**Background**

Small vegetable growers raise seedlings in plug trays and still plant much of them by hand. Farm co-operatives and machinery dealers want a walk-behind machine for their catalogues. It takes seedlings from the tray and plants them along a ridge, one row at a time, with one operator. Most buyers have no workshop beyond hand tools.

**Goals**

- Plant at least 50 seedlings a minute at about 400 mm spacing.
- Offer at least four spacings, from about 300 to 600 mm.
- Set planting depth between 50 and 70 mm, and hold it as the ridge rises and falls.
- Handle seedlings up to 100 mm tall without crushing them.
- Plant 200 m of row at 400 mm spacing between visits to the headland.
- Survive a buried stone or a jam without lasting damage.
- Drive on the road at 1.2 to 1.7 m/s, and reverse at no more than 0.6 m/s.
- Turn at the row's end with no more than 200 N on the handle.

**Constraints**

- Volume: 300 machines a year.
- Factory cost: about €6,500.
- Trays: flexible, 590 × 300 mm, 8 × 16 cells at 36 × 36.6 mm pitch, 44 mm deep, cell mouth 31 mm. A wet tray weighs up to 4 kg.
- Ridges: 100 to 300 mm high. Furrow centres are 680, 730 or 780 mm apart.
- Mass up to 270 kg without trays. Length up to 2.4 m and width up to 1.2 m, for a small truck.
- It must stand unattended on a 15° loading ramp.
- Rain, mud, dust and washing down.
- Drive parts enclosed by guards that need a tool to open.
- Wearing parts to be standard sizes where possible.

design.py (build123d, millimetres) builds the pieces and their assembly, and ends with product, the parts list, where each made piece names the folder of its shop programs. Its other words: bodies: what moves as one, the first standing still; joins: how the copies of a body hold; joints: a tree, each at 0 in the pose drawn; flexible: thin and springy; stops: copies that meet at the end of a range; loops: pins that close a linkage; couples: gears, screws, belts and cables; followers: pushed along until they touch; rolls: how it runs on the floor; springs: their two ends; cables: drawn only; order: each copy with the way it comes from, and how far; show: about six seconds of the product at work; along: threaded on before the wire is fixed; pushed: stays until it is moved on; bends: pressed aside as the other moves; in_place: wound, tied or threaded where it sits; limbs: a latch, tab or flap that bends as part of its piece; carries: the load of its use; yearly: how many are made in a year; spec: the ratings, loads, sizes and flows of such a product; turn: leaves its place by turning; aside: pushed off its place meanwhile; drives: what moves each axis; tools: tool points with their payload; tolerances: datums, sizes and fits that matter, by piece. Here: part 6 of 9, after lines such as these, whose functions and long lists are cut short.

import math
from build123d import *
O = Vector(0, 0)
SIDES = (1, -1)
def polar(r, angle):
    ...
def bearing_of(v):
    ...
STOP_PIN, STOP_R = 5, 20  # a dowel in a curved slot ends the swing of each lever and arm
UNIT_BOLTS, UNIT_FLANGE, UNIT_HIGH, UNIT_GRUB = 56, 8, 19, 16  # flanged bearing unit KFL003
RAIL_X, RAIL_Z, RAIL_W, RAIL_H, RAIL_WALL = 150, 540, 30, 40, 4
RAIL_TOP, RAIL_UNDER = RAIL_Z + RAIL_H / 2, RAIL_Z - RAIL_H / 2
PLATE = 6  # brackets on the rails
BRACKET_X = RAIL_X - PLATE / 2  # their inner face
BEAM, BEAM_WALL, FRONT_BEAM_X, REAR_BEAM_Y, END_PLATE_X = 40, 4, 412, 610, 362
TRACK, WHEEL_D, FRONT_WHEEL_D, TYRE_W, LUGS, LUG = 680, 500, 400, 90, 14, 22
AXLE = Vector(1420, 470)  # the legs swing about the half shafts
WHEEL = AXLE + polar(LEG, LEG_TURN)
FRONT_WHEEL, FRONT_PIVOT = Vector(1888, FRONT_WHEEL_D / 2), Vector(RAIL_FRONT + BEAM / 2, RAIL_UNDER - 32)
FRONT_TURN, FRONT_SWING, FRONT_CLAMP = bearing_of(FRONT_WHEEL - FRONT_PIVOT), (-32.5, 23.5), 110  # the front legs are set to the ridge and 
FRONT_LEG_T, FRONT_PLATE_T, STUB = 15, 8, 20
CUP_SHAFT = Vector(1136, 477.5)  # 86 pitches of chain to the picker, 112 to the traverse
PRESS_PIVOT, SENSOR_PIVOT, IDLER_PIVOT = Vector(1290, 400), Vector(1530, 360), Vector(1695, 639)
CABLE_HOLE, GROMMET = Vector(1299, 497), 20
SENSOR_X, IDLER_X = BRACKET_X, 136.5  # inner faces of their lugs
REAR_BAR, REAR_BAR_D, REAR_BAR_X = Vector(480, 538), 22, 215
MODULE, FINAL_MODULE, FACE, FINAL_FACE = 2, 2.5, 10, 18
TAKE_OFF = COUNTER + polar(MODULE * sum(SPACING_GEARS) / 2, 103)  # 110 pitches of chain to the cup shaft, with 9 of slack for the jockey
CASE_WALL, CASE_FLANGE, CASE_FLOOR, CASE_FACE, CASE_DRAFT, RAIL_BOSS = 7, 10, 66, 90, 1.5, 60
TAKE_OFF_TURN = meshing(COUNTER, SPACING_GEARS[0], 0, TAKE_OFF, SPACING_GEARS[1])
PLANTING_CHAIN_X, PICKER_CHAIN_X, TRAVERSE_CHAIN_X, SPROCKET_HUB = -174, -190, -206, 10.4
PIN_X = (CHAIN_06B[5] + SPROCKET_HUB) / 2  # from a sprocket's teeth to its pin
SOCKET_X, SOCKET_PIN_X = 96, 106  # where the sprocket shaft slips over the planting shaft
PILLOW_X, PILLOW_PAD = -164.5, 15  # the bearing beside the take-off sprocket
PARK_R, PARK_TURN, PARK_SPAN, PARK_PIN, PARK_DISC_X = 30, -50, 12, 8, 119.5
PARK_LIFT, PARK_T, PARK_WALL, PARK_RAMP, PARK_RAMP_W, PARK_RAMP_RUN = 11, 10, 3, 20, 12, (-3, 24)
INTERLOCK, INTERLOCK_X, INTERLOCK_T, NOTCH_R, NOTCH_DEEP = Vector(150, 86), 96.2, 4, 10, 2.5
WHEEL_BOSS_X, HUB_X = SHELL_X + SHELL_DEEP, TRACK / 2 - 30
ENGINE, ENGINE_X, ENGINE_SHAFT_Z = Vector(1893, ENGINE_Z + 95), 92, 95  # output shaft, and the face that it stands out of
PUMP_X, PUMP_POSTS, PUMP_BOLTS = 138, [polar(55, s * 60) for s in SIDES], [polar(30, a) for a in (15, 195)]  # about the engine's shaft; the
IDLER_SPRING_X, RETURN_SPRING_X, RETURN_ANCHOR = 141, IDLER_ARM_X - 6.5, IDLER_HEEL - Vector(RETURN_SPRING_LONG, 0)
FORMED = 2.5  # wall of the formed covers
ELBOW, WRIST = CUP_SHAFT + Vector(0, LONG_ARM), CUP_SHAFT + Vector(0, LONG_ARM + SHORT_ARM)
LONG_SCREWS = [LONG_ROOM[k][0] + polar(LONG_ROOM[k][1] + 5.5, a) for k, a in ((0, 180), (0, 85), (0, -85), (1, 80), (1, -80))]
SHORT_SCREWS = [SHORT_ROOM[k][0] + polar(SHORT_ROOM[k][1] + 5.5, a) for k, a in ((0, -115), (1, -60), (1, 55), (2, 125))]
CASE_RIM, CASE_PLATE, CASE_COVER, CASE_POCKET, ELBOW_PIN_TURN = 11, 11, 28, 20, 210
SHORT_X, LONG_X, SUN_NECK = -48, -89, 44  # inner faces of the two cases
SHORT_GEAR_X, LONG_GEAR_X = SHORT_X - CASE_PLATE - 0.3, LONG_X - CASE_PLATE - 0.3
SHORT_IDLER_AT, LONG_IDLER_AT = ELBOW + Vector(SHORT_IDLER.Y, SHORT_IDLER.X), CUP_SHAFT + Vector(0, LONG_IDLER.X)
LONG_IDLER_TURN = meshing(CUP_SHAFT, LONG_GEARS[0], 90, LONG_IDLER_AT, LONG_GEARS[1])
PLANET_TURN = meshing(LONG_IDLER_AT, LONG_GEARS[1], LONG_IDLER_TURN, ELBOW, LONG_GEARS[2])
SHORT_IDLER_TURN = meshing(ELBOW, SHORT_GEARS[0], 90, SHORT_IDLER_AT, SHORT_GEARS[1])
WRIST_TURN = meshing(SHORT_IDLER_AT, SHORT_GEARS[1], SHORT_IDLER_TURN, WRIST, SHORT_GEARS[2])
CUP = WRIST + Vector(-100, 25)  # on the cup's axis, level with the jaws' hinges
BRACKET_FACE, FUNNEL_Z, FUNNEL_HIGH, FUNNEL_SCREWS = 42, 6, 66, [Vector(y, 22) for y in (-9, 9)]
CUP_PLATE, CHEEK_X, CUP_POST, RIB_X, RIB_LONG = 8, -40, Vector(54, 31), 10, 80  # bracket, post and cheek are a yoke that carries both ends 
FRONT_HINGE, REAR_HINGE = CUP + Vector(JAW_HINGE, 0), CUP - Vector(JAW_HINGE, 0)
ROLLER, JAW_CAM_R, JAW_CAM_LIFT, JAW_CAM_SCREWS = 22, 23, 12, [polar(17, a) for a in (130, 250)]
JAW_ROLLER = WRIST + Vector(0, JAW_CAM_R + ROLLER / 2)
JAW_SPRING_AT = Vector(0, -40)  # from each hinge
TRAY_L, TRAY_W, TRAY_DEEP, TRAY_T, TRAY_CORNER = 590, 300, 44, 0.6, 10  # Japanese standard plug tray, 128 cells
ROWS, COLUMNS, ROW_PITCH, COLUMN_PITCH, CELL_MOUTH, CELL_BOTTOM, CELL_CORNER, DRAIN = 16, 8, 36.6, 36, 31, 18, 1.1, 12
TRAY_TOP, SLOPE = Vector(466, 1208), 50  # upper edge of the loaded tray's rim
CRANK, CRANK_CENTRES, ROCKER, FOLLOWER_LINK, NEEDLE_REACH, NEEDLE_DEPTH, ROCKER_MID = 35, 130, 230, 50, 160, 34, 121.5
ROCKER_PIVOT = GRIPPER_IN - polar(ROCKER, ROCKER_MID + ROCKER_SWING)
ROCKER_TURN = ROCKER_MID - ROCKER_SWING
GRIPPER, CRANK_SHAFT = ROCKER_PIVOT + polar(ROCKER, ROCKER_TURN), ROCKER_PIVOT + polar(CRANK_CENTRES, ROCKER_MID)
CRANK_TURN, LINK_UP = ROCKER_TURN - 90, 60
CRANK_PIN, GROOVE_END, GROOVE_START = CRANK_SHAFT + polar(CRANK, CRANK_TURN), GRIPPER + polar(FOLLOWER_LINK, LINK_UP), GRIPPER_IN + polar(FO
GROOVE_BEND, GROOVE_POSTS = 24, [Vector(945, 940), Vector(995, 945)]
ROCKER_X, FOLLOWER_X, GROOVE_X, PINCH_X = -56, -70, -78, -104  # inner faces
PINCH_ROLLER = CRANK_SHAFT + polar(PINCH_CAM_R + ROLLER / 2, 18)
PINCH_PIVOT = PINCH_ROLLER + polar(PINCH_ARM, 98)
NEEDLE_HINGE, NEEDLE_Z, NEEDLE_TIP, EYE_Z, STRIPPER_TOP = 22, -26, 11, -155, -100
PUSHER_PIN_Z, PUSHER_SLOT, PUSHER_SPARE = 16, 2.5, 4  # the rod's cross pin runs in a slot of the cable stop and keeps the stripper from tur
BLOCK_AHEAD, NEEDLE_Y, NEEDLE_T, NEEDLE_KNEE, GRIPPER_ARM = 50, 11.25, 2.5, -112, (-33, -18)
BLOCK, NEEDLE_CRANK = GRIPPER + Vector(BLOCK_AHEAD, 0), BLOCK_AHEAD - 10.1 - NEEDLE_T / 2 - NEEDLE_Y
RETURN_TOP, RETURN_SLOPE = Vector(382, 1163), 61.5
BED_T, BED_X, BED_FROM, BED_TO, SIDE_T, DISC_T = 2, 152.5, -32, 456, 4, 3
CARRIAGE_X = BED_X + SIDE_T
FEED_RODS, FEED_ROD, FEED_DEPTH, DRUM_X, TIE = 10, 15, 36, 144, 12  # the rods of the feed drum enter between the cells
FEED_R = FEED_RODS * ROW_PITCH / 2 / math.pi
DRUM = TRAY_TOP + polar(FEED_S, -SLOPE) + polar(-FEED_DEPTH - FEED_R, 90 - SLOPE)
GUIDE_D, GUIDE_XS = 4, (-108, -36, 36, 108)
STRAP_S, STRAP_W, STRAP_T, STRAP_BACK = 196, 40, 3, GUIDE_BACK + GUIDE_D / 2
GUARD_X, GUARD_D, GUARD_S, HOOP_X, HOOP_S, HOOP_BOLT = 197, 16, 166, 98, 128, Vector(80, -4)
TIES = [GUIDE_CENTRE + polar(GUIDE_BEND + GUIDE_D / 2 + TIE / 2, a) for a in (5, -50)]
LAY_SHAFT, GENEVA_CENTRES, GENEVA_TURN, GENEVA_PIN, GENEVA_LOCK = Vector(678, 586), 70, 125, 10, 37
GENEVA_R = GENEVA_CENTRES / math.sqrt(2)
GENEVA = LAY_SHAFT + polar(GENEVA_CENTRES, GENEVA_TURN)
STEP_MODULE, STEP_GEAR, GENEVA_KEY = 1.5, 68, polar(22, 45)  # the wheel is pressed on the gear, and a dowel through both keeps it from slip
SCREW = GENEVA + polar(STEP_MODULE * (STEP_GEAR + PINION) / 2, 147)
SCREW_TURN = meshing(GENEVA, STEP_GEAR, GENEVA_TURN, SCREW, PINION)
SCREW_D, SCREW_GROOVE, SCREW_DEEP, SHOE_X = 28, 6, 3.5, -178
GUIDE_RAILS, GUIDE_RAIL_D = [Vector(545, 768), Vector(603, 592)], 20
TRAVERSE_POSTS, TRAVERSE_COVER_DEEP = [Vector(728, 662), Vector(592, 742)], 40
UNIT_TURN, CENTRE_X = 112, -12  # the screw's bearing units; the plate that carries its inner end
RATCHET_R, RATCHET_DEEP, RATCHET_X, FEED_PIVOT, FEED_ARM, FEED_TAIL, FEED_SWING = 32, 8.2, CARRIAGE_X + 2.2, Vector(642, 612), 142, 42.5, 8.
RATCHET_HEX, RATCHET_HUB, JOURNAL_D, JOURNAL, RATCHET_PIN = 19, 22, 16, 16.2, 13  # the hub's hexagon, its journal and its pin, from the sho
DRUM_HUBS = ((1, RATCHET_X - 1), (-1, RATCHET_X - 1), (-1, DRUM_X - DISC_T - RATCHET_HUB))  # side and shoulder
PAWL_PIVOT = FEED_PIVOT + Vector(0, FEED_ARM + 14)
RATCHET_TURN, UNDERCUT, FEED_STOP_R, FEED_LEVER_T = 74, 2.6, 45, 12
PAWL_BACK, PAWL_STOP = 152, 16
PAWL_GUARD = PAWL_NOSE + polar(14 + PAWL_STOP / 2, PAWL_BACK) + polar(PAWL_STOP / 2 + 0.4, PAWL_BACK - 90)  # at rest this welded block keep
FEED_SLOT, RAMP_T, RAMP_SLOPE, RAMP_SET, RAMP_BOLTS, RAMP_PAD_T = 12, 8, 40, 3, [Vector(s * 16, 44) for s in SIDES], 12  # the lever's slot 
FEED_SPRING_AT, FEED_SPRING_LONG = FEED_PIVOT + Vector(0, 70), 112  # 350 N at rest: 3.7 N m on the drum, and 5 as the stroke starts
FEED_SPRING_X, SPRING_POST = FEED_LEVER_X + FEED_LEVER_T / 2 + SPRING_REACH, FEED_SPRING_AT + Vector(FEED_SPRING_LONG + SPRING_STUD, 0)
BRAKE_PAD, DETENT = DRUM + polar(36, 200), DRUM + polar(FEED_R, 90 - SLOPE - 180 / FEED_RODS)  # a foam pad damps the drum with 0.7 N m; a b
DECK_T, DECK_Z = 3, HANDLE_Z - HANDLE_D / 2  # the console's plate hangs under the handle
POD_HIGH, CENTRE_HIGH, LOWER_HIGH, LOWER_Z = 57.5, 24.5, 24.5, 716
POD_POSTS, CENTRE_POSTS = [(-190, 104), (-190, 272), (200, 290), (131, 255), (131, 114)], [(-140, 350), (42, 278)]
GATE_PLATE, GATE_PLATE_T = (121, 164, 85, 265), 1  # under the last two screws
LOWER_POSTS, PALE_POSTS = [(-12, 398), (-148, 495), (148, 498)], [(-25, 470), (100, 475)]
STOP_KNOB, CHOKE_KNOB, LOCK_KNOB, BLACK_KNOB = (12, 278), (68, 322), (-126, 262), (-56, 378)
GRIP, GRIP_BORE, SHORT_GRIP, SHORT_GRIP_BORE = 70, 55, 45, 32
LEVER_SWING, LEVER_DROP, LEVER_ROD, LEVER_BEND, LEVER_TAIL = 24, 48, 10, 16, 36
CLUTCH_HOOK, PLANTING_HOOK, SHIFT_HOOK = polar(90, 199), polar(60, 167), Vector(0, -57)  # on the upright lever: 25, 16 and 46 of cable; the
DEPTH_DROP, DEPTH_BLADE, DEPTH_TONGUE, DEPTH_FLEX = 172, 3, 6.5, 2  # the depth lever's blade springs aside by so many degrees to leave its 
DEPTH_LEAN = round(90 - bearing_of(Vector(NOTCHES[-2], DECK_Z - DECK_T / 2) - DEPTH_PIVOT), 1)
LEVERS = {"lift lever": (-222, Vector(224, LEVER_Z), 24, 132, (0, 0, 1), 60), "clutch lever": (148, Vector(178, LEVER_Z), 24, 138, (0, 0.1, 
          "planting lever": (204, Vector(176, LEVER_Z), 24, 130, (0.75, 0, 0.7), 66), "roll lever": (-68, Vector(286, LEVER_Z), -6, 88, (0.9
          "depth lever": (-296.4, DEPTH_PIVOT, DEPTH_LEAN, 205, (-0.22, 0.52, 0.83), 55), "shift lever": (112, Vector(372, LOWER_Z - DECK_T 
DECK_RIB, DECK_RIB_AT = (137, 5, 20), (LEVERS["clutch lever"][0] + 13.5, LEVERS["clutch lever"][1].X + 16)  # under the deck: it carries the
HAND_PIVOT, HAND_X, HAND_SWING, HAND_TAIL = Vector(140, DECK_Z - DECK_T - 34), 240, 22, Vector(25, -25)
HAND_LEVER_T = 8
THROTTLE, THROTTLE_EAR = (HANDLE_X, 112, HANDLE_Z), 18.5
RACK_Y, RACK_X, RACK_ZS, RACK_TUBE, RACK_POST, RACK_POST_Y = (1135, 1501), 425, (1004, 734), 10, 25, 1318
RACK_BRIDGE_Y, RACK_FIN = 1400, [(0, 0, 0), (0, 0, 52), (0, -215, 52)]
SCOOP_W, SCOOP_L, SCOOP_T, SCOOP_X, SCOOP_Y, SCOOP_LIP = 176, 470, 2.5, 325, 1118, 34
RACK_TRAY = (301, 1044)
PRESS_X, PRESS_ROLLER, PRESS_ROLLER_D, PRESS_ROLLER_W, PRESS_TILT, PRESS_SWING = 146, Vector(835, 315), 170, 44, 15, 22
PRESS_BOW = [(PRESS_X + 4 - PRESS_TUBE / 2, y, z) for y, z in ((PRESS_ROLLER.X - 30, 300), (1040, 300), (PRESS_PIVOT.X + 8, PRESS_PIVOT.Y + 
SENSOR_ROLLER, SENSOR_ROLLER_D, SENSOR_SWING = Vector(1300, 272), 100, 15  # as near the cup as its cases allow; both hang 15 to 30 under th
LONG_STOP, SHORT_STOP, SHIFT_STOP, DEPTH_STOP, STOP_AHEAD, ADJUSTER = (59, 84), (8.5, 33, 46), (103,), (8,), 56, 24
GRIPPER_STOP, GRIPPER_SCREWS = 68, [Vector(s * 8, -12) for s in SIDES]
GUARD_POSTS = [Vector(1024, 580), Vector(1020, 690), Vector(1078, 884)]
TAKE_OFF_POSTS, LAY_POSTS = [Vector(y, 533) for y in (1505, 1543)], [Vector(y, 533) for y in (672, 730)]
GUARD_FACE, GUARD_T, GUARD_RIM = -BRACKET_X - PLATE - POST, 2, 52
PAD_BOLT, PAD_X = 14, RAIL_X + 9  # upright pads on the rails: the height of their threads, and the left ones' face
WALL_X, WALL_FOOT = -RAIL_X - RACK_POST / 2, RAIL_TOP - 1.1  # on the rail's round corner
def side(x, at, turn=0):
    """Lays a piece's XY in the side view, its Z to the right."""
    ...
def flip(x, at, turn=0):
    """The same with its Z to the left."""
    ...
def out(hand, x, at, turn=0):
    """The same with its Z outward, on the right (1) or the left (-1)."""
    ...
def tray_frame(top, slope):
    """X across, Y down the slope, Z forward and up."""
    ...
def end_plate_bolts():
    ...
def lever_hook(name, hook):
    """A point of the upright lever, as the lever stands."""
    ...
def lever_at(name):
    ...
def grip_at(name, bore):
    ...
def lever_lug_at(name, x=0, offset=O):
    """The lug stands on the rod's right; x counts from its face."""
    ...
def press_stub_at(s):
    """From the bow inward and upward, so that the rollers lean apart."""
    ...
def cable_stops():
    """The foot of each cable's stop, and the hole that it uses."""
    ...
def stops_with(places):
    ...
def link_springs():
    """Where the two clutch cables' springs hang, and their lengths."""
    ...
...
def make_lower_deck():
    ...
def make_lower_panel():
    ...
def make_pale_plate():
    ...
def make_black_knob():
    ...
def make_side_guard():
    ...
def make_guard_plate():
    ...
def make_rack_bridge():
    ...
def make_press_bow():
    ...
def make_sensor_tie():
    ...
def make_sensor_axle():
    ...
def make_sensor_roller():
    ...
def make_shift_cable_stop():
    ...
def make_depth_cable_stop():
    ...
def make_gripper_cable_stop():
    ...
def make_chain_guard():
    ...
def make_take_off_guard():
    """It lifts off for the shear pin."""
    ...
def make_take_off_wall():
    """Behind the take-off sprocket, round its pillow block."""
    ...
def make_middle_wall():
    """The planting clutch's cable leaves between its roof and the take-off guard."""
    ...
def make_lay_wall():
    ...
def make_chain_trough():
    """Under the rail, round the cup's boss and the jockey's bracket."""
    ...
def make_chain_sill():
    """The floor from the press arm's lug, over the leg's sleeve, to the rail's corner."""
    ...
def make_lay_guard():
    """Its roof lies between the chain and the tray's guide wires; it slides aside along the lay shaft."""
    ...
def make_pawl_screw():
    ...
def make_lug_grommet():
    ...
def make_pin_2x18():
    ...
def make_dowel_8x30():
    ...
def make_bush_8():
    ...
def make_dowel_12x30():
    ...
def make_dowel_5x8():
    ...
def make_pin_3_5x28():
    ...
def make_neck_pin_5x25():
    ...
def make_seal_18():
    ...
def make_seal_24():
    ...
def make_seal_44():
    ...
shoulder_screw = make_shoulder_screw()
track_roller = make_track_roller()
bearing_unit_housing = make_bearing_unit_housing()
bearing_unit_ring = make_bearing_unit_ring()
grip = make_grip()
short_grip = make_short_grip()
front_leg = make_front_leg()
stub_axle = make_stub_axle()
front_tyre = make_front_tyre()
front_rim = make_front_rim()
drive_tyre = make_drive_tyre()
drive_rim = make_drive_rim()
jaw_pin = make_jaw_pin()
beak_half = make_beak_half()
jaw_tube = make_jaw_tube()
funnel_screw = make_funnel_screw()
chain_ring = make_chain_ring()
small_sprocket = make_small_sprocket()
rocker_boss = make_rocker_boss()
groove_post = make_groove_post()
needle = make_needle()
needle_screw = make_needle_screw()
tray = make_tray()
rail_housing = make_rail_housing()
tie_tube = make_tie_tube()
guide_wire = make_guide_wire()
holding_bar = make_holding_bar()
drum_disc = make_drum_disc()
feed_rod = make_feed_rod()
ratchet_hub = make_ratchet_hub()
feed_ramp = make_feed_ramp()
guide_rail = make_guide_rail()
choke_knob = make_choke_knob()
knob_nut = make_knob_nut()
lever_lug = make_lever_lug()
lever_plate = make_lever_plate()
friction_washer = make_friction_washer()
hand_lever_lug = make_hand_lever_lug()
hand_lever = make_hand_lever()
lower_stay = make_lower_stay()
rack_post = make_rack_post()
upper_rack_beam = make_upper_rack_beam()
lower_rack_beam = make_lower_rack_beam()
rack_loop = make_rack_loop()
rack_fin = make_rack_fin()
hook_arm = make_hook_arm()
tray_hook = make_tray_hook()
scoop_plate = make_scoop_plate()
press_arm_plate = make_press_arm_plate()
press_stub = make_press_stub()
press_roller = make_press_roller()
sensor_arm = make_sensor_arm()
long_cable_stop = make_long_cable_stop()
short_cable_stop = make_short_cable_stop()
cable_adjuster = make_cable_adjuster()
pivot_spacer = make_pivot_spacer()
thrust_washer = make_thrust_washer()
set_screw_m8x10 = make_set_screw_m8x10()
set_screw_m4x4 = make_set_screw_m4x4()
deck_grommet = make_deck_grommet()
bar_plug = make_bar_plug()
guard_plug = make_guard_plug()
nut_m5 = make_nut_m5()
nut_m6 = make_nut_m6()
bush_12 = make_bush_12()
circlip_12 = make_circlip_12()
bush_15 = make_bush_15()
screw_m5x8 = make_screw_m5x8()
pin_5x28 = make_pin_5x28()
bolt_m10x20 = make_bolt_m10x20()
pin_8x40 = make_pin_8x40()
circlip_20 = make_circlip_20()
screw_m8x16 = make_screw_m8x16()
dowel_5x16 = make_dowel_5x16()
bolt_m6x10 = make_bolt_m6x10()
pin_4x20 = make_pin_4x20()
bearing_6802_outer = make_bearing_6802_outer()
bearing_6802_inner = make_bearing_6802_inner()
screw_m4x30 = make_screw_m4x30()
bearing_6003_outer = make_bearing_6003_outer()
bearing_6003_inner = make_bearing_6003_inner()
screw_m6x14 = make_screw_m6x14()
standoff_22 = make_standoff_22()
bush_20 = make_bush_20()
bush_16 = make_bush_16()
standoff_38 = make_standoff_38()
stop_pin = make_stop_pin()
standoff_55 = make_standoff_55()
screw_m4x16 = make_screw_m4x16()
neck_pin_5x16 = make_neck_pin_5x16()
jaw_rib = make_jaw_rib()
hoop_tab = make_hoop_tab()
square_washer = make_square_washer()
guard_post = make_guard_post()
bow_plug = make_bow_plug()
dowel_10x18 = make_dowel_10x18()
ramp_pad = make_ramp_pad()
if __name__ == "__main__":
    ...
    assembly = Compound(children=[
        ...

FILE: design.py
        side(-BRACKET_X, PINCH_PIVOT) * make_pinch_post(),  # Pinch post-1
        *[side(-BRACKET_X, p) * groove_post for p in GROOVE_POSTS],  # Groove post
        *[flip(-BRACKET_X - PLATE, p) * screw_m8x16 for p in (PINCH_PIVOT, *GROOVE_POSTS)],  # Screw M8x16
        side(PINCH_X - PLATE - 7, PINCH_PIVOT, bearing_of(PINCH_ROLLER - PINCH_PIVOT)) * make_pinch_lever(),  # Pinch lever-1
        side(PINCH_X - PLATE - 1, PINCH_ROLLER) * track_roller,  # Track roller-1
        side(PINCH_X - PLATE - 0.95, PINCH_PIVOT) * pivot_spacer,  # Pivot spacer-2
        side(PINCH_X - PLATE - 7.1, PINCH_PIVOT) * shoulder_screw,  # Shoulder screw-3
        flip(0, CRANK_SHAFT, CRANK_TURN) * make_crank_shaft(),  # Crank shaft-1
        side(PINCH_X - PLATE, CRANK_SHAFT, CRANK_TURN) * make_pinch_cam(),  # Pinch cam-1
        side(ROCKER_X - 8.5 - PLATE, CRANK_SHAFT, CRANK_TURN) * make_crank(),  # Crank-1
        side(ROCKER_X - 8.5, CRANK_PIN) * track_roller,  # Track roller-2
        side(GROOVE_X - PLATE, O) * make_groove_plate(),  # Groove plate-1
        *[side(GROOVE_X, p) * screw_m8x16 for p in GROOVE_POSTS],  # Screw M8x16
        side(ROCKER_X - PLATE, ROCKER_PIVOT, ROCKER_TURN) * make_rocker(),  # Rocker-1
        *[side(x, p) * rocker_boss for x, p in ((ROCKER_X - 36, ROCKER_PIVOT), (FOLLOWER_X + 0.6, GRIPPER))],  # Rocker boss
        *[out(s, s * x, p) * bush_12 for p, left in ((ROCKER_PIVOT, ROCKER_X - 36), (GRIPPER, FOLLOWER_X + 0.6)) for s, x in ((1, left + 24), (-1, left + 12))],  # Bush 12
        flip(0, GRIPPER, LINK_UP) * make_gripper_shaft(),  # Gripper shaft-1
        side(FOLLOWER_X - PLATE, GRIPPER, LINK_UP) * make_follower_link(),  # Follower link-1
        flip(FOLLOWER_X - PLATE, GROOVE_END) * track_roller,  # Track roller-3
        Pos(0, GRIPPER.X, GRIPPER.Y) * make_gripper_arm(),  # Gripper arm-1
        Pos(0, BLOCK.X, BLOCK.Y) * make_gripper_block(),  # Gripper block-1
        Pos(0, BLOCK.X, BLOCK.Y) * make_pusher_rod(),  # Pusher rod-1
        Pos(0, BLOCK.X + 4, BLOCK.Y + PUSHER_PIN_Z) * Rot(90, 90, 0) * make_pin_2x18(),  # Pin 2x18-1
        Pos(0, BLOCK.X, BLOCK.Y + STRIPPER_TOP) * make_pusher_spring(),  # Pusher spring-1
        Pos(0, GRIPPER.X + NEEDLE_Y, GRIPPER.Y) * make_stripper(),  # Stripper-1
        *[Pos(s * NEEDLE_HINGE, BLOCK.X - 10.1, BLOCK.Y + NEEDLE_Z) * Rot(90, 0, 0) * Rot(0, 0, bearing_of(Vector(s * (NEEDLE_TIP - NEEDLE_HINGE), -NEEDLE_REACH - NEEDLE_Z))) * needle for s in SIDES],  # Needle
        *[Pos(s * NEEDLE_HINGE, BLOCK.X - 10, BLOCK.Y + NEEDLE_Z) * Rot(90, 0, 0) * needle_screw for s in SIDES],  # Needle screw
        Pos(0, BLOCK.X, BLOCK.Y) * Rot(0, 0, 180) * make_gripper_cable_stop(),  # Gripper cable stop-1
        *[Pos(p.X, BLOCK.X + 12, BLOCK.Y + p.Y) * Rot(-90, 0, 0) * screw_m4x16 for p in GRIPPER_SCREWS],  # Screw M4x16
        side(ROCKER_X + 0.25, ROCKER_PIVOT) * circlip_12,  # Circlip 12-7
        side(BRACKET_FACE, CUP) * make_cup_bracket(),  # Cup bracket-1
        side(0, CUP + CUP_POST) * make_cup_post(),  # Cup post-1
        side(CHEEK_X - PLATE, CUP) * make_cup_cheek(),  # Cup cheek-1
        flip(0, WRIST, WRIST_TURN) * make_wrist_shaft(),  # Wrist shaft-1
        flip(SHORT_X, ELBOW, 90) * make_short_case_plate(),  # Short case plate-1
        flip(0, ELBOW, 90) * make_elbow_shaft(),  # Elbow shaft-1
        flip(SHORT_X - 0.8, SHORT_IDLER_AT) * make_dowel_8x30(),  # Dowel 8x30-1
        flip(SHORT_X - CASE_PLATE + 5, WRIST) * bearing_6802_outer,  # Bearing 6802 outer-1
        flip(SHORT_X - CASE_PLATE + 5, WRIST) * bearing_6802_inner,  # Bearing 6802 inner-1
        flip(SHORT_X, WRIST) * make_seal_18(),  # Seal 18-1
        flip(SHORT_X + PLATE, WRIST, 90) * make_jaw_cam(),  # Jaw cam-1
        *[flip(0, WRIST, 90) * Pos(p.X, p.Y, -SHORT_X - PLATE) * Rot(180, 0, 0) * screw_m4x16 for p in JAW_CAM_SCREWS],  # Screw M4x16
        flip(SHORT_GEAR_X, WRIST, WRIST_TURN) * make_short_planet(),  # Short planet-1
        flip(SHORT_GEAR_X - FACE - 4.7, WRIST, WRIST_TURN) * pin_4x20,  # Pin 4x20-1
        flip(SHORT_GEAR_X, SHORT_IDLER_AT, SHORT_IDLER_TURN) * make_short_idler(),  # Short idler-1
        flip(SHORT_GEAR_X - 2, SHORT_IDLER_AT) * make_bush_8(),  # Bush 8-1
        flip(SHORT_GEAR_X, ELBOW, 90) * make_short_sun(),  # Short sun-1

        *[out(s, s * x, ELBOW) * bush_15 for s, x in ((-1, LONG_X - CASE_PLATE + 15), (1, SHORT_GEAR_X - 15))],  # Bush 15
        flip(SHORT_X - CASE_PLATE, ELBOW, 90) * make_short_case_cover(),  # Short case cover-1
        flip(SHORT_X - CASE_PLATE - CASE_POCKET - 1.5, ELBOW) * make_seal_24(),  # Seal 24-1
        flip(SHORT_X - CASE_PLATE - CASE_POCKET - 0.5, WRIST) * bearing_6802_outer,  # Bearing 6802 outer-2
        flip(SHORT_X - CASE_PLATE - CASE_POCKET - 0.5, WRIST) * bearing_6802_inner,  # Bearing 6802 inner-2
        *[flip(SHORT_X - CASE_PLATE - CASE_COVER + 8, ELBOW, 90) * Pos(p) * screw_m4x30 for p in SHORT_SCREWS],  # Screw M4x30
        flip(LONG_X, CUP_SHAFT, 90) * make_long_case_plate(),  # Long case plate-1
        flip(0, CUP_SHAFT, 90) * make_cup_shaft(),  # Cup shaft-1
        flip(LONG_X - 0.8, LONG_IDLER_AT) * make_dowel_12x30(),  # Dowel 12x30-1
        flip(LONG_GEAR_X, ELBOW, PLANET_TURN) * make_long_planet(),  # Long planet-1
        flip(LONG_GEAR_X - FACE - 4.7, ELBOW, PLANET_TURN) * pin_4x20,  # Pin 4x20-2
        flip(LONG_GEAR_X, LONG_IDLER_AT, LONG_IDLER_TURN) * make_long_idler(),  # Long idler-1
        flip(LONG_GEAR_X - 3, LONG_IDLER_AT) * bush_12,  # Bush 12-6
        flip(LONG_GEAR_X, CUP_SHAFT, 90) * make_long_sun(),  # Long sun-1
        *[out(s, s * x, CUP_SHAFT) * bearing_6003_outer for s, x in ((1, LONG_GEAR_X - 10), (-1, LONG_GEAR_X - 50))],  # Bearing 6003 outer
        *[out(s, s * x, CUP_SHAFT) * bearing_6003_inner for s, x in ((1, LONG_GEAR_X - 10), (-1, LONG_GEAR_X - 50))],  # Bearing 6003 inner
        flip(LONG_X - CASE_PLATE, CUP_SHAFT, 90) * make_long_case_cover(),  # Long case cover-1
        flip(LONG_X - CASE_PLATE - CASE_POCKET - 0.5, CUP_SHAFT) * make_seal_44(),  # Seal 44-1
        flip(LONG_X - CASE_PLATE - CASE_POCKET - 0.5, ELBOW) * bearing_6802_outer,  # Bearing 6802 outer-3
        flip(LONG_X - CASE_PLATE - CASE_POCKET - 0.5, ELBOW) * bearing_6802_inner,  # Bearing 6802 inner-3
        *[flip(LONG_X - CASE_PLATE - CASE_COVER + 8, CUP_SHAFT, 90) * Pos(p) * screw_m4x30 for p in LONG_SCREWS],  # Screw M4x30
        Pos(0, CUP.X, CUP.Y) * Rot(0, 0, 180) * beak_half,  # Beak half-1
        flip(BRACKET_FACE - 0.2, REAR_HINGE) * jaw_tube,  # Jaw tube-1
        side(-34.5, REAR_HINGE) * make_rear_jaw_lever(),  # Rear jaw lever-1
        flip(-31.1, REAR_HINGE + JAW_SPRING_AT) * neck_pin_5x16,  # Neck pin 5x16-2
        Pos(0, CUP.X, CUP.Y) * beak_half,  # Beak half-2
        flip(BRACKET_FACE - 0.2, FRONT_HINGE) * jaw_tube,  # Jaw tube-2
        *[Pos(0, CUP.X, CUP.Y) * Rot(0, 0, turn) * side(s * RIB_X, O) * jaw_rib for turn in (180, 0) for s in SIDES],  # Jaw rib
        side(-38.9, FRONT_HINGE) * make_front_jaw_lever(),  # Front jaw lever-1
        flip(-31.1, FRONT_HINGE + JAW_SPRING_AT) * neck_pin_5x16,  # Neck pin 5x16-3
        flip(-37.9 - 1, JAW_ROLLER) * track_roller,  # Track roller-4
        side(-39.2, CUP) * make_dowel_5x8(),  # Dowel 5x8-1
        *[side(CHEEK_X - PLATE, p) * jaw_pin for p in (FRONT_HINGE, REAR_HINGE)],  # Jaw pin
        Pos(-43.6, REAR_HINGE.X + 2.5, CUP.Y + JAW_SPRING_AT.Y) * Rot(-90, 0, 0) * make_jaw_spring(),  # Jaw spring-1
        Pos(0, CUP.X, CUP.Y + FUNNEL_Z) * make_funnel(),  # Funnel-1
        *[side(BRACKET_FACE + CUP_PLATE, CUP + p) * funnel_screw for p in FUNNEL_SCREWS],  # Funnel screw
        *[flip(-138, CUP_SHAFT, -90 + a) * Pos(SUN_NECK / 2 + 10, 0, 0) * Rot(0, 90, 0) * set_screw_m8x10 for a in (45, -45)],  # Set screw M8x10
        side(PLANTING_CHAIN_X, CUP_SHAFT, 90) * make_cup_sprocket(),  # Cup sprocket-1
        side(PLANTING_CHAIN_X + PIN_X, CUP_SHAFT, 90) * pin_5x28,  # Pin 5x28-3
        side(PICKER_CHAIN_X, CUP_SHAFT, 90) * small_sprocket,  # Small sprocket-1
        side(PICKER_CHAIN_X + PIN_X, CUP_SHAFT, 90) * pin_5x28,  # Pin 5x28-4
        side(TRAVERSE_CHAIN_X, CUP_SHAFT, 90) * small_sprocket,  # Small sprocket-2
        side(TRAVERSE_CHAIN_X + PIN_X, CUP_SHAFT, 90) * pin_5x28,  # Pin 5x28-5
        flip(0, AXLE + TAKE_OFF, TAKE_OFF_TURN) * make_sprocket_shaft(),  # Sprocket shaft-1
        flip(-SOCKET_PIN_X, AXLE + TAKE_OFF, TAKE_OFF_TURN) * pin_5x28,  # Pin 5x28-6
        side(-PARK_DISC_X - PARK_T, AXLE + TAKE_OFF, TAKE_OFF_TURN) * make_park_disc(),  # Park disc-1
        side(-RAIL_X - RAIL_W / 2, AXLE + TAKE_OFF) * make_pillow_pad(),  # Pillow pad-1
        side(PILLOW_X, AXLE + TAKE_OFF) * make_pillow_block_housing(),  # Pillow block housing-1
        side(PILLOW_X, AXLE + TAKE_OFF) * bearing_unit_ring,  # Pillow block ring-1
        flip(PLANTING_CHAIN_X, AXLE + TAKE_OFF, TAKE_OFF_TURN) * make_take_off_sprocket(),  # Take-off sprocket-1
        side(PLANTING_CHAIN_X - PIN_X, AXLE + TAKE_OFF, TAKE_OFF_TURN) * make_pin_3_5x28(),  # Pin 3.5x28-1
        side(PLANTING_CHAIN_X, O) * make_planting_chain(),  # Planting chain-1
        side(PICKER_CHAIN_X, CRANK_SHAFT, CRANK_TURN) * small_sprocket,  # Small sprocket-3
        side(PICKER_CHAIN_X + PIN_X, CRANK_SHAFT, CRANK_TURN) * pin_5x28,  # Pin 5x28-7
        side(PICKER_CHAIN_X, O) * make_picker_chain(),  # Picker chain-1
        side(PICKER_CHAIN_X, (CUP_SHAFT + CRANK_SHAFT) / 2, bearing_of(CRANK_SHAFT - CUP_SHAFT)) * chain_ring,  # Chain ring-1
        side(-END_PLATE_X - PLATE, O) * make_left_end_plate(),  # Left end plate-1
        side(END_PLATE_X, O) * make_right_end_plate(),  # Right end plate-1
        side(CENTRE_X, O) * make_screw_stand(),  # Screw stand-1
        side(-BRACKET_X - PLATE, LAY_SHAFT) * make_lay_shaft_stand(),  # Lay shaft stand-1
        *[ramp_at(s, -RAMP_PAD_T) * ramp_pad for s in SIDES],  # Ramp pad
        *[ramp_at(s, RAMP_T / 2) * Rot(0, 90 - 90 * s, 0) * feed_ramp for s in SIDES],  # Feed ramp
        *[out(s, s * x, LAY_SHAFT, a) * bearing_unit_housing for s, x, a in ((-1, -BRACKET_X - PLATE, 0), (1, -END_PLATE_X, 45))],  # Bearing unit housing
        *[out(s, s * x, LAY_SHAFT, a) * bearing_unit_ring for s, x, a in ((-1, -BRACKET_X - PLATE, 0), (1, -END_PLATE_X, 45))],  # Bearing unit ring
        *[out(s, s * x, LAY_SHAFT, a) * Pos(0, 12.5, UNIT_GRUB) * Rot(-90, 0, 0) * set_screw_m4x4 for s, x, a in ((-1, -BRACKET_X - PLATE, 0), (1, -END_PLATE_X, 45))],  # Set screw M4x4
        *[out(s, s * x + UNIT_FLANGE, LAY_SHAFT, a) * Pos(k * UNIT_BOLTS / 2, 0) * screw_m6x14 for s, x, a in ((-1, -BRACKET_X - PLATE, 0), (1, -END_PLATE_X, 45)) for k in SIDES],  # Screw M6x14
        side(-END_PLATE_X, SCREW, UNIT_TURN) * bearing_unit_housing,  # Bearing unit housing-5
        side(-END_PLATE_X, SCREW, UNIT_TURN) * bearing_unit_ring,  # Bearing unit ring-5
        side(-END_PLATE_X, SCREW, UNIT_TURN) * Pos(0, 12.5, UNIT_GRUB) * Rot(-90, 0, 0) * set_screw_m4x4,  # Set screw M4x4-5
        *[side(UNIT_FLANGE - END_PLATE_X, p) * screw_m6x14 for p in end_plate_bolts()[:2]],  # Screw M6x14
        *[Pos(*p, LOWER_Z) * standoff_22 for p in (*LOWER_POSTS, *PALE_POSTS, BLACK_KNOB)],  # Standoff 22
        Pos(0, 0, LOWER_Z) * make_lower_panel(),  # Lower panel-1
        *[Pos(*p, LOWER_Z + LOWER_HIGH) * standoff_22 for p in PALE_POSTS],  # Standoff 22
        Pos(0, 0, LOWER_Z + LOWER_HIGH + 22) * make_pale_plate(),  # Pale plate-1
        *[Pos(*p, LOWER_Z + LOWER_HIGH + high) * screw_m5x8 for high, posts in ((0, LOWER_POSTS), (24, PALE_POSTS)) for p in posts],  # Screw M5x8
        tray_frame(TRAY_TOP, SLOPE) * make_tray_bed(),  # Tray bed-1
        side(-CARRIAGE_X, O) * make_left_side_plate(),  # Left side plate-1
        *[side(-CARRIAGE_X, p) * tie_tube for p in TIES],  # Tie tube
        flip(0, SCREW, SCREW_TURN + 180) * make_shoe_housing(),  # Shoe housing-1
        tray_frame(RETURN_TOP, RETURN_SLOPE) * Pos(0, STRAP_S, -STRAP_BACK - STRAP_T) * make_guard_strap(),  # Guard strap-1
        tray_frame(RETURN_TOP, RETURN_SLOPE) * Pos(0, 0, -STRAP_BACK - STRAP_T - GUARD_D / 2) * make_tray_guard(),  # Tray guard-1
        *[side(x, O) * guide_wire for x in GUIDE_XS],  # Guide wire
        tray_frame(RETURN_TOP, RETURN_SLOPE) * Pos(0, 0, 4 - STRAP_BACK) * make_tray_hoop(),  # Tray hoop-1
        *[hoop_bolt_at(s, 0) * hoop_tab for s in SIDES],  # Hoop tab
        *[hoop_bolt_at(s, -STRAP_T - 2) * square_washer for s in SIDES],  # Square washer
        *[hoop_bolt_at(s, -STRAP_T - 2) * Rot(180, 0, 0) * bolt_m6x10 for s in SIDES],  # Bolt M6x10
        side(BED_X, O) * make_right_side_plate(),  # Right side plate-1
        *[out(s, BED_X, p) * rail_housing for s in SIDES for p in GUIDE_RAILS],  # Rail housing
        side(BED_X, FEED_PIVOT) * make_feed_lever_boss(),  # Feed lever boss-1
        side(BED_X, FEED_PIVOT + Vector(0, FEED_STOP_R)) * make_stop_post(),  # Stop post-1
        side(BED_X, SPRING_POST) * make_spring_post(),  # Spring post-1
        *[tray_frame(TRAY_TOP, SLOPE) * Pos(s * (BED_X - 3), 415, 3.6) * Rot(-90, 0, 0) * holding_bar for s in SIDES],  # Holding bar
        *[out(s, BED_X + 20, p) * bush_20 for s in SIDES for p in GUIDE_RAILS],  # Bush 20
        side(-BED_X, BRAKE_PAD) * make_brake_pad(),  # Brake pad-1
        flip(-CARRIAGE_X, BRAKE_PAD) * nut_m6,  # Nut M6-3
        *[side(s * (DRUM_X - DISC_T / 2) - DISC_T / 2, DRUM, 90 - SLOPE) * drum_disc for s in SIDES],  # Drum disc
        *[side(-DRUM_X, DRUM + polar(FEED_R, 90 - SLOPE + 360 * k / FEED_RODS)) * feed_rod for k in range(FEED_RODS)],  # Feed rod
        side(0, DRUM, 90 - SLOPE) * make_drum_shaft(),  # Drum shaft-1
        *[out(s, x + RATCHET_PIN, DRUM, 180 - SLOPE) * pin_4x20 for s, x in DRUM_HUBS],  # Pin 4x20
        *[out(s, CARRIAGE_X, DRUM) * bush_16 for s in SIDES],  # Bush 16
        *[out(s, x, DRUM, 90 - SLOPE) * ratchet_hub for s, x in DRUM_HUBS],  # Ratchet hub
        side(RATCHET_X, DRUM, 90 - SLOPE) * make_ratchet(),  # Ratchet-1
        side(CARRIAGE_X + 9.5, FEED_PIVOT) * make_feed_lever(),  # Feed lever-1
        side(CARRIAGE_X + 4.4, PAWL_PIVOT) * make_pawl(),  # Pawl-1
        flip(CARRIAGE_X + 9.5, PAWL_PIVOT) * make_pawl_screw(),  # Pawl screw-1
        side(BED_X, PAWL_GUARD, PAWL_BACK) * make_pawl_stop(),  # Pawl stop-1
        side(BED_X, DETENT) * make_detent_boss(),  # Detent boss-1
        side(DRUM_X + 0.3, DETENT) * make_drum_plunger(),  # Drum plunger-1
        hooked(FEED_SPRING_X, FEED_SPRING_AT, 0) * make_feed_spring(),  # Feed spring-1
        side(0, SCREW, SCREW_TURN + 180) * make_reversing_screw(),  # Reversing screw-1
        side(SHOE_X, SCREW, SCREW_TURN + 180) * Rot(0, 90, 0) * Rot(0, 0, 90 + math.degrees(math.atan(COLUMN_PITCH / math.pi / (SCREW_D - SCREW_DEEP)))) * make_shoe(),  # Shoe-1
        side(SHOE_X, SCREW, SCREW_TURN + 130) * make_shoe_clip(),  # Shoe clip-1
        side(CENTRE_X + PLATE, SCREW, UNIT_TURN) * bearing_unit_housing,  # Bearing unit housing-6
        side(CENTRE_X + PLATE, SCREW, UNIT_TURN) * bearing_unit_ring,  # Bearing unit ring-6
        side(CENTRE_X + PLATE, SCREW, UNIT_TURN) * Pos(0, 12.5, UNIT_GRUB) * Rot(-90, 0, 0) * set_screw_m4x4,  # Set screw M4x4-6
        *[side(CENTRE_X + PLATE + UNIT_FLANGE, p) * screw_m6x14 for p in end_plate_bolts()[:2]],  # Screw M6x14
        *[side(0, p) * guide_rail for p in GUIDE_RAILS],  # Guide rail
        *[flip(-END_PLATE_X - PLATE, p) * screw_m8x16 for p in GUIDE_RAILS],  # Screw M8x16
        flip(-END_PLATE_X - PLATE - 1, SCREW, SCREW_TURN) * make_step_pinion(),  # Step pinion-1
        flip(-END_PLATE_X - PLATE - 16, SCREW, SCREW_TURN) * pin_4x20,  # Pin 4x20-6
        flip(-END_PLATE_X - PLATE - 1, GENEVA, GENEVA_TURN) * make_step_gear(),  # Step gear-1
        flip(-END_PLATE_X - PLATE - 4.5, GENEVA) * bush_12,  # Bush 12-7
        flip(-END_PLATE_X - PLATE - 13, GENEVA, GENEVA_TURN) * make_geneva_wheel(),  # Geneva wheel-1
        flip(-END_PLATE_X - PLATE - 3, GENEVA, GENEVA_TURN) * Pos(GENEVA_KEY) * dowel_5x16,  # Dowel 5x16-2
        flip(-END_PLATE_X, GENEVA) * make_geneva_stud(),  # Geneva stud-1
        side(0.05 - END_PLATE_X, GENEVA) * circlip_12,  # Circlip 12-8
        side(TRAVERSE_CHAIN_X, LAY_SHAFT, GENEVA_TURN) * small_sprocket,  # Small sprocket-4
        flip(0, LAY_SHAFT, GENEVA_TURN) * make_lay_shaft(),  # Lay shaft-1
        flip(-END_PLATE_X - PLATE - 13, LAY_SHAFT, GENEVA_TURN) * make_geneva_lock(),  # Geneva lock-1
        flip(-END_PLATE_X - PLATE - 25, LAY_SHAFT, GENEVA_TURN) * make_geneva_crank(),  # Geneva crank-1
        flip(-END_PLATE_X - PLATE - 13, LAY_SHAFT + polar(GENEVA_R, GENEVA_TURN)) * dowel_10x18,  # Dowel 10x18-1
        side(TRAVERSE_CHAIN_X + PIN_X, LAY_SHAFT, GENEVA_TURN) * pin_5x28,  # Pin 5x28-8
        side(TRAVERSE_CHAIN_X, O) * make_traverse_chain(),  # Traverse chain-1
        side(TRAVERSE_CHAIN_X, (CUP_SHAFT + LAY_SHAFT) / 2, bearing_of(LAY_SHAFT - CUP_SHAFT)) * chain_ring,  # Chain ring-2
        side(GUARD_FACE - GUARD_T, O) * make_chain_guard(),  # Chain guard-1
        side(GUARD_FACE - GUARD_T, O) * make_take_off_guard(),  # Take-off guard-1
        side(GUARD_FACE - GUARD_T, O) * make_lay_guard(),  # Lay guard-1
        side(-PAD_X - GUARD_T, O) * make_take_off_wall(),  # Take-off wall-1
        flip(WALL_X, O) * make_middle_wall(),  # Middle wall-1
        flip(WALL_X, O) * make_lay_wall(),  # Lay wall-1
        flip(GUARD_T - PAD_X, O) * make_chain_trough(),  # Chain trough-1
        side(-PRESS_X - 17.1 - GUARD_RIM, O) * make_chain_sill(),  # Chain sill-1
        *[side(GUARD_FACE, p) * guard_post for p in TAKE_OFF_POSTS + LAY_POSTS],  # Guard post
        *[flip(GUARD_FACE - GUARD_T, p) * screw_m8x16 for p in GUARD_POSTS],  # Screw M8x16
        *[flip(-END_PLATE_X - PLATE, p) * standoff_38 for p in TRAVERSE_POSTS],  # Standoff 38
        side(-END_PLATE_X - PLATE, O) * Rot(0, 180, 0) * make_traverse_cover(),  # Traverse cover-1
        *[flip(-END_PLATE_X - PLATE - TRAVERSE_COVER_DEEP - 0.06, p) * screw_m5x8 for p in TRAVERSE_POSTS],  # Screw M5x8
        tray_frame(TRAY_TOP, SLOPE) * tray,  # Tray-1
        tray_frame(RETURN_TOP, RETURN_SLOPE) * Rot(0, 180, 0) * tray,  # Tray-2
        Pos() * make_handle(),  # Handle-1
        *[side(s * 138 - PLATE / 2, O) * lower_stay for s in SIDES],  # Lower stay
        Pos(0, 0, LOWER_Z - DECK_T) * make_lower_deck(),  # Lower deck-1
        Pos() * make_side_guard(),  # Side guard-1
        Pos(0, 0, LOWER_Z - DECK_T) * make_guard_plate(),  # Guard plate-1
        Pos(0, 0, DECK_Z - DECK_T) * make_console_deck(),  # Console deck-1
        Pos(0, 0, DECK_Z - DECK_T) * make_quadrant(),  # Quadrant-1
        *[lever_lug_at(name) * lever_lug for name in LEVERS if name != "depth lever"],  # Lever lug
        Pos(*DECK_RIB_AT, DECK_Z - DECK_T) * Rot(0, 0, 90) * make_deck_rib(),  # Deck rib-1
        lever_lug_at("depth lever") * make_depth_lug(),  # Depth lug-1
        *[side(s * (HAND_X - PLATE / 2) - PLATE / 2, HAND_PIVOT) * hand_lever_lug for s in SIDES],  # Hand lever lug
        *[Pos(s * RAIL_X, RACK_POST_Y, RAIL_TOP) * rack_post for s in SIDES],  # Rack post
        *[Pos(s * RAIL_X, RACK_POST_Y + k * RACK_POST / 2, RACK_ZS[1] - RACK_POST / 2) * Rot(-90 * k, 0, 0) * lower_rack_beam for s in SIDES for k in SIDES],  # Lower rack beam
        *[Pos(s * RAIL_X, RACK_Y[0] - 8, RACK_ZS[0] - RACK_POST / 2) * Rot(-90, 0, 0) * upper_rack_beam for s in SIDES],  # Upper rack beam
        *[Pos(0, 0, z + RACK_TUBE / 2) * Rot(0, 90 - 90 * s, 0) * rack_loop for z in RACK_ZS for s in SIDES],  # Rack loop
        side(0, Vector(RACK_BRIDGE_Y, RACK_ZS[0] + 3)) * make_rack_bridge(),  # Rack bridge-1
        *[Pos(s * 72, RACK_BRIDGE_Y + 6, RACK_ZS[0] - 4) * rack_fin for s in SIDES],  # Rack fin
        *[flip(45 - RACK_X, Vector(y, RACK_ZS[0] + RACK_TUBE / 2)) * hook_arm for y in (RACK_Y[0] - RACK_TUBE, RACK_Y[1] + RACK_TUBE)],  # Hook arm
        *[Pos(0, y, RACK_ZS[0] + RACK_TUBE / 2) * tray_hook for y in (RACK_Y[0] - RACK_TUBE, RACK_Y[1] + RACK_TUBE)],  # Tray hook
        Pos() * make_press_bow(),  # Press bow-1
        *[Pos(s * PRESS_BOW[0][0], *PRESS_BOW[0][1:]) * Rot(90, 0, 0) * bow_plug for s in SIDES],  # Bow plug
        *[side(s * (PRESS_X + 7) - PLATE / 2, PRESS_PIVOT) * press_arm_plate for s in SIDES],  # Press arm plate
        *[press_stub_at(s) * press_stub for s in SIDES],  # Press stub
        *[press_stub_at(s) * Pos(0, 0, 24.2) * press_roller for s in SIDES],  # Press roller
        *[press_stub_at(s) * Pos(0, 0, 24.45 + PRESS_ROLLER_W) * circlip_12 for s in SIDES],  # Circlip 12
        *[out(s, PRESS_X + 16.15, PRESS_PIVOT) * pivot_spacer for s in SIDES],  # Pivot spacer
        *[out(s, PRESS_X + 10, PRESS_PIVOT) * shoulder_screw for s in SIDES],  # Shoulder screw
        *[side(s * (SENSOR_X - 3.1) - PLATE / 2, SENSOR_PIVOT) * sensor_arm for s in SIDES],  # Sensor arm
        side(0.1 - SENSOR_X, (SENSOR_PIVOT + SENSOR_ROLLER) / 2) * make_sensor_tie(),  # Sensor tie-1
        side(6.1 - SENSOR_X, SENSOR_ROLLER) * make_sensor_axle(),  # Sensor axle-1
        side(0, SENSOR_ROLLER) * make_sensor_roller(),  # Sensor roller-1
        *[out(s, SENSOR_X - 0.1, SENSOR_ROLLER) * screw_m8x16 for s in SIDES],  # Screw M8x16
        *[out(s, SENSOR_X - 6, SENSOR_PIVOT + Vector(0, STOP_R)) * stop_pin for s in SIDES],  # Stop pin
        *[out(-s, 6.15 - SENSOR_X, SENSOR_PIVOT) * pivot_spacer for s in SIDES],  # Pivot spacer
        *[out(-s, -SENSOR_X, SENSOR_PIVOT) * shoulder_screw for s in SIDES],  # Shoulder screw
        *[out(s, TRACK / 2, WHEEL) * drive_rim for s in SIDES],  # Drive rim
        *[side(s * TRACK / 2, WHEEL) * drive_tyre for s in SIDES],  # Drive tyre
        side(HUB_X + 12, WHEEL) * pin_8x40,  # Pin 8x40-3
        flip(-HUB_X - 12, WHEEL) * pin_8x40,  # Pin 8x40-4
        out(1, FRONT_BEAM_X - FRONT_LEG_T, FRONT_PIVOT, FRONT_TURN) * front_leg,  # Front leg-1
        out(-1, -FRONT_BEAM_X - 3, FRONT_WHEEL) * stub_axle,  # Stub axle-1
        out(-1, -TRACK / 2 + 0.15, FRONT_WHEEL) * front_rim,  # Front rim-1
        out(-1, -TRACK / 2 + 0.15, FRONT_WHEEL) * front_tyre,  # Front tyre-1
        out(-1, 35.35 - TRACK / 2, FRONT_WHEEL) * circlip_20,  # Circlip 20-7
        *[out(1, FRONT_BEAM_X + FRONT_PLATE_T, FRONT_PIVOT + polar(r, FRONT_TURN)) * bolt_m10x20 for r in (0, FRONT_CLAMP)],  # Bolt M10x20
        out(-1, FRONT_BEAM_X - FRONT_LEG_T, FRONT_PIVOT, FRONT_TURN) * front_leg,  # Front leg-2
        out(1, -FRONT_BEAM_X - 3, FRONT_WHEEL) * stub_axle,  # Stub axle-2
        out(1, -TRACK / 2 + 0.15, FRONT_WHEEL) * front_rim,  # Front rim-2
        out(1, -TRACK / 2 + 0.15, FRONT_WHEEL) * front_tyre,  # Front tyre-2
        out(1, 35.35 - TRACK / 2, FRONT_WHEEL) * circlip_20,  # Circlip 20-8
        *[out(-1, FRONT_BEAM_X + FRONT_PLATE_T, FRONT_PIVOT + polar(r, FRONT_TURN)) * bolt_m10x20 for r in (0, FRONT_CLAMP)],  # Bolt M10x20
        *[Pos(*p, DECK_Z) * standoff_55 for p in POD_POSTS],  # Standoff 55
        *[Pos(*p, DECK_Z) * standoff_22 for p in CENTRE_POSTS],  # Standoff 22
        Pos(0, 0, DECK_Z) * make_left_pod(),  # Left pod-1
        Pos(0, 0, DECK_Z) * make_right_pod(),  # Right pod-1
        Pos(0, 0, DECK_Z + POD_HIGH) * make_gate_plate(),  # Gate plate-1
        Pos(0, 0, DECK_Z) * make_centre_panel(),  # Centre panel-1

        Pos(*STOP_KNOB, DECK_Z + CENTRE_HIGH) * make_stop_switch(),  # Stop switch-1
        Pos(*STOP_KNOB, DECK_Z + CENTRE_HIGH - FORMED - 6) * make_switch_nut(),  # Switch nut-1
        Pos(*CHOKE_KNOB, DECK_Z + CENTRE_HIGH) * choke_knob,  # Choke knob-1
        Pos(*LOCK_KNOB, DECK_Z + CENTRE_HIGH) * choke_knob,  # Lock knob-1
        *[Pos(*p, DECK_Z + CENTRE_HIGH - FORMED - 3) * knob_nut for p in (CHOKE_KNOB, LOCK_KNOB)],  # Knob nut
        *[Pos(*p, DECK_Z + high) * screw_m5x8 for high, posts in ((POD_HIGH, POD_POSTS[:3]), (POD_HIGH + GATE_PLATE_T, POD_POSTS[3:]), (CENTRE_HIGH, CENTRE_POSTS)) for p in posts],  # Screw M5x8
        Pos(*BLACK_KNOB, LOWER_Z + LOWER_HIGH) * make_black_knob(),  # Black knob-1
        Pos(*THROTTLE) * make_throttle_lever(),  # Throttle lever-1
        Pos(*THROTTLE) * Rot(180, 0, 0) * make_throttle_strap(),  # Throttle strap-1
        *[Pos(*THROTTLE) * Rot(180, 0, 0) * Pos(s * THROTTLE_EAR, 0, 8) * screw_m4x16 for s in SIDES],  # Screw M4x16
        lever_lug_at("lift lever", -5.1) * Rot(0, 0, -LEVERS["lift lever"][2]) * lever_plate,  # Lever plate-1
        lever_at("lift lever") * make_lift_rod(),  # Lift rod-1
        grip_at("lift lever", GRIP_BORE) * grip,  # Grip-1
        lever_lug_at("clutch lever", -5.1) * Rot(0, 0, -LEVERS["clutch lever"][2]) * make_clutch_plate(),  # Clutch plate-1
        lever_at("clutch lever") * make_clutch_rod(),  # Clutch rod-1
        grip_at("clutch lever", GRIP_BORE) * grip,  # Clutch grip-1
        lever_lug_at("planting lever", -5.1) * Rot(0, 0, -LEVERS["planting lever"][2]) * make_planting_plate(),  # Planting plate-1
        lever_at("planting lever") * make_planting_rod(),  # Planting rod-1
        grip_at("planting lever", SHORT_GRIP_BORE) * short_grip,  # Short grip-1
        lever_lug_at("roll lever", -5.1) * Rot(0, 0, -LEVERS["roll lever"][2]) * lever_plate,  # Lever plate-2
        lever_at("roll lever") * make_roll_rod(),  # Roll rod-1
        grip_at("roll lever", SHORT_GRIP_BORE) * short_grip,  # Brown grip-1
        lever_lug_at("depth lever", -DEPTH_BLADE - 0.1) * Rot(0, 0, -DEPTH_LEAN) * make_depth_blade(),  # Depth blade-1
        lever_at("depth lever") * make_depth_rod(),  # Depth rod-1
        grip_at("depth lever", SHORT_GRIP_BORE) * short_grip,  # Short grip-2
        lever_lug_at("shift lever", -5.1) * Rot(0, 0, -LEVERS["shift lever"][2]) * make_shift_plate(),  # Shift plate-1
        lever_at("shift lever") * make_shift_rod(),  # Shift rod-1
        grip_at("shift lever", SHORT_GRIP_BORE) * short_grip,  # Brown grip-2
        side(LEVERS["clutch lever"][0] + LEVER_ROD / 2, lever_hook("clutch lever", CLUTCH_HOOK)) * make_clutch_stud(),  # Clutch stud-1
        side(LEVERS["planting lever"][0] + LEVER_ROD / 2, lever_hook("planting lever", PLANTING_HOOK)) * make_planting_stud(),  # Planting stud-1
        link_springs()["planting spring"][0] * make_planting_spring(),  # Planting spring-1
        *[lever_lug_at(name, -6, Vector(0, -STOP_R)) * stop_pin for name in LEVERS],  # Stop pin
        *[lever_lug_at(name, -10.9) * friction_washer for name in LEVERS],  # Friction washer
        *[lever_lug_at(name) * Rot(180, 0, 0) * shoulder_screw for name in LEVERS],  # Shoulder screw
        *[out(s, HAND_X - PLATE, HAND_PIVOT + Vector(STOP_R, 0)) * stop_pin for s in SIDES],  # Stop pin
        *[side(s * (HAND_X + HAND_LEVER_T / 2 + 0.1) - HAND_LEVER_T / 2, HAND_PIVOT) * hand_lever for s in SIDES],  # Hand lever
        *[out(s, HAND_X + HAND_LEVER_T + 0.4, HAND_PIVOT) * thrust_washer for s in SIDES],  # Thrust washer
        *[out(s, HAND_X, HAND_PIVOT) * shoulder_screw for s in SIDES],  # Shoulder screw
        *[Pos(s * SCOOP_X, SCOOP_Y, z + RACK_TUBE) * scoop_plate for s, z in ((-1, RACK_ZS[0]), (-1, RACK_ZS[1]), (1, RACK_ZS[1]))],  # Scoop plate
        Pos(*RACK_TRAY, RACK_ZS[0] + RACK_TUBE + TRAY_DEEP) * tray,  # Tray-3
        *[foot * long_cable_stop for foot in stops_with(LONG_STOP)],  # Long cable stop
        *[foot * make_shift_cable_stop() for foot in stops_with(SHIFT_STOP)],  # Shift cable stop
        *[foot * short_cable_stop for foot in stops_with(SHORT_STOP)],  # Short cable stop
        cable_stops()["depth lever"][0] * make_depth_cable_stop(),  # Depth cable stop-1
        side(-PRESS_X - 13.1 - PLATE / 2, CABLE_HOLE) * make_lug_grommet(),  # Lug grommet-1
        *[Pos(*p, DECK_Z - DECK_T) * deck_grommet for p in (CHOKE_KNOB, LOCK_KNOB)],  # Deck grommet
        *[out(s, REAR_BAR_X, REAR_BAR) * bar_plug for s in SIDES],  # Bar plug
        *[tray_frame(RETURN_TOP, RETURN_SLOPE) * Pos(s * GUARD_X, STRAP_S + 36, -STRAP_BACK - STRAP_T - GUARD_D / 2) * Rot(-90, 0, 0) * guard_plug for s in SIDES],  # Guard plug
        *[Pos(*p, z - DECK_T) * Rot(180, 0, 0) * nut_m5 for z, posts in ((DECK_Z, POD_POSTS + CENTRE_POSTS), (LOWER_Z, LOWER_POSTS + PALE_POSTS + [BLACK_KNOB])) for p in posts],  # Nut M5
        *[foot * Pos(0, hole, PLATE / 2) * nut_m6 for foot, hole in cable_stops().values()],  # Nut M6
        *[foot * Pos(0, hole) * cable_adjuster for foot, hole in cable_stops().values()],  # Cable adjuster
        Pos(0, BLOCK.X, BLOCK.Y + GRIPPER_STOP) * cable_adjuster,  # Cable adjuster-18
        *[Pos(0, BLOCK.X, BLOCK.Y + GRIPPER_STOP + s) * Rot(90 - 90 * s, 0, 0) * nut_m6 for s in SIDES],  # Nut M6
        flip(-CASE_FACE - 0.05, AXLE + INTERLOCK) * pivot_spacer,  # Pivot spacer-7
        flip(-INTERLOCK_X - INTERLOCK_T / 2 - 0.3, AXLE + INTERLOCK) * thrust_washer,  # Thrust washer-3
        flip(-CASE_FACE, AXLE + INTERLOCK) * shoulder_screw,  # Shoulder screw-16
        lever_lug_at("depth lever", -DEPTH_BLADE - 1.6) * thrust_washer,  # Thrust washer-4
        flip(RETURN_SPRING_X + 21.5, IDLER_PIVOT + RETURN_ANCHOR) * make_neck_pin_5x25(),  # Neck pin 5x25-1
        *[side(PUMP_X + 8, ENGINE + p) * screw_m6x14 for p in PUMP_BOLTS],  # Screw M6x14
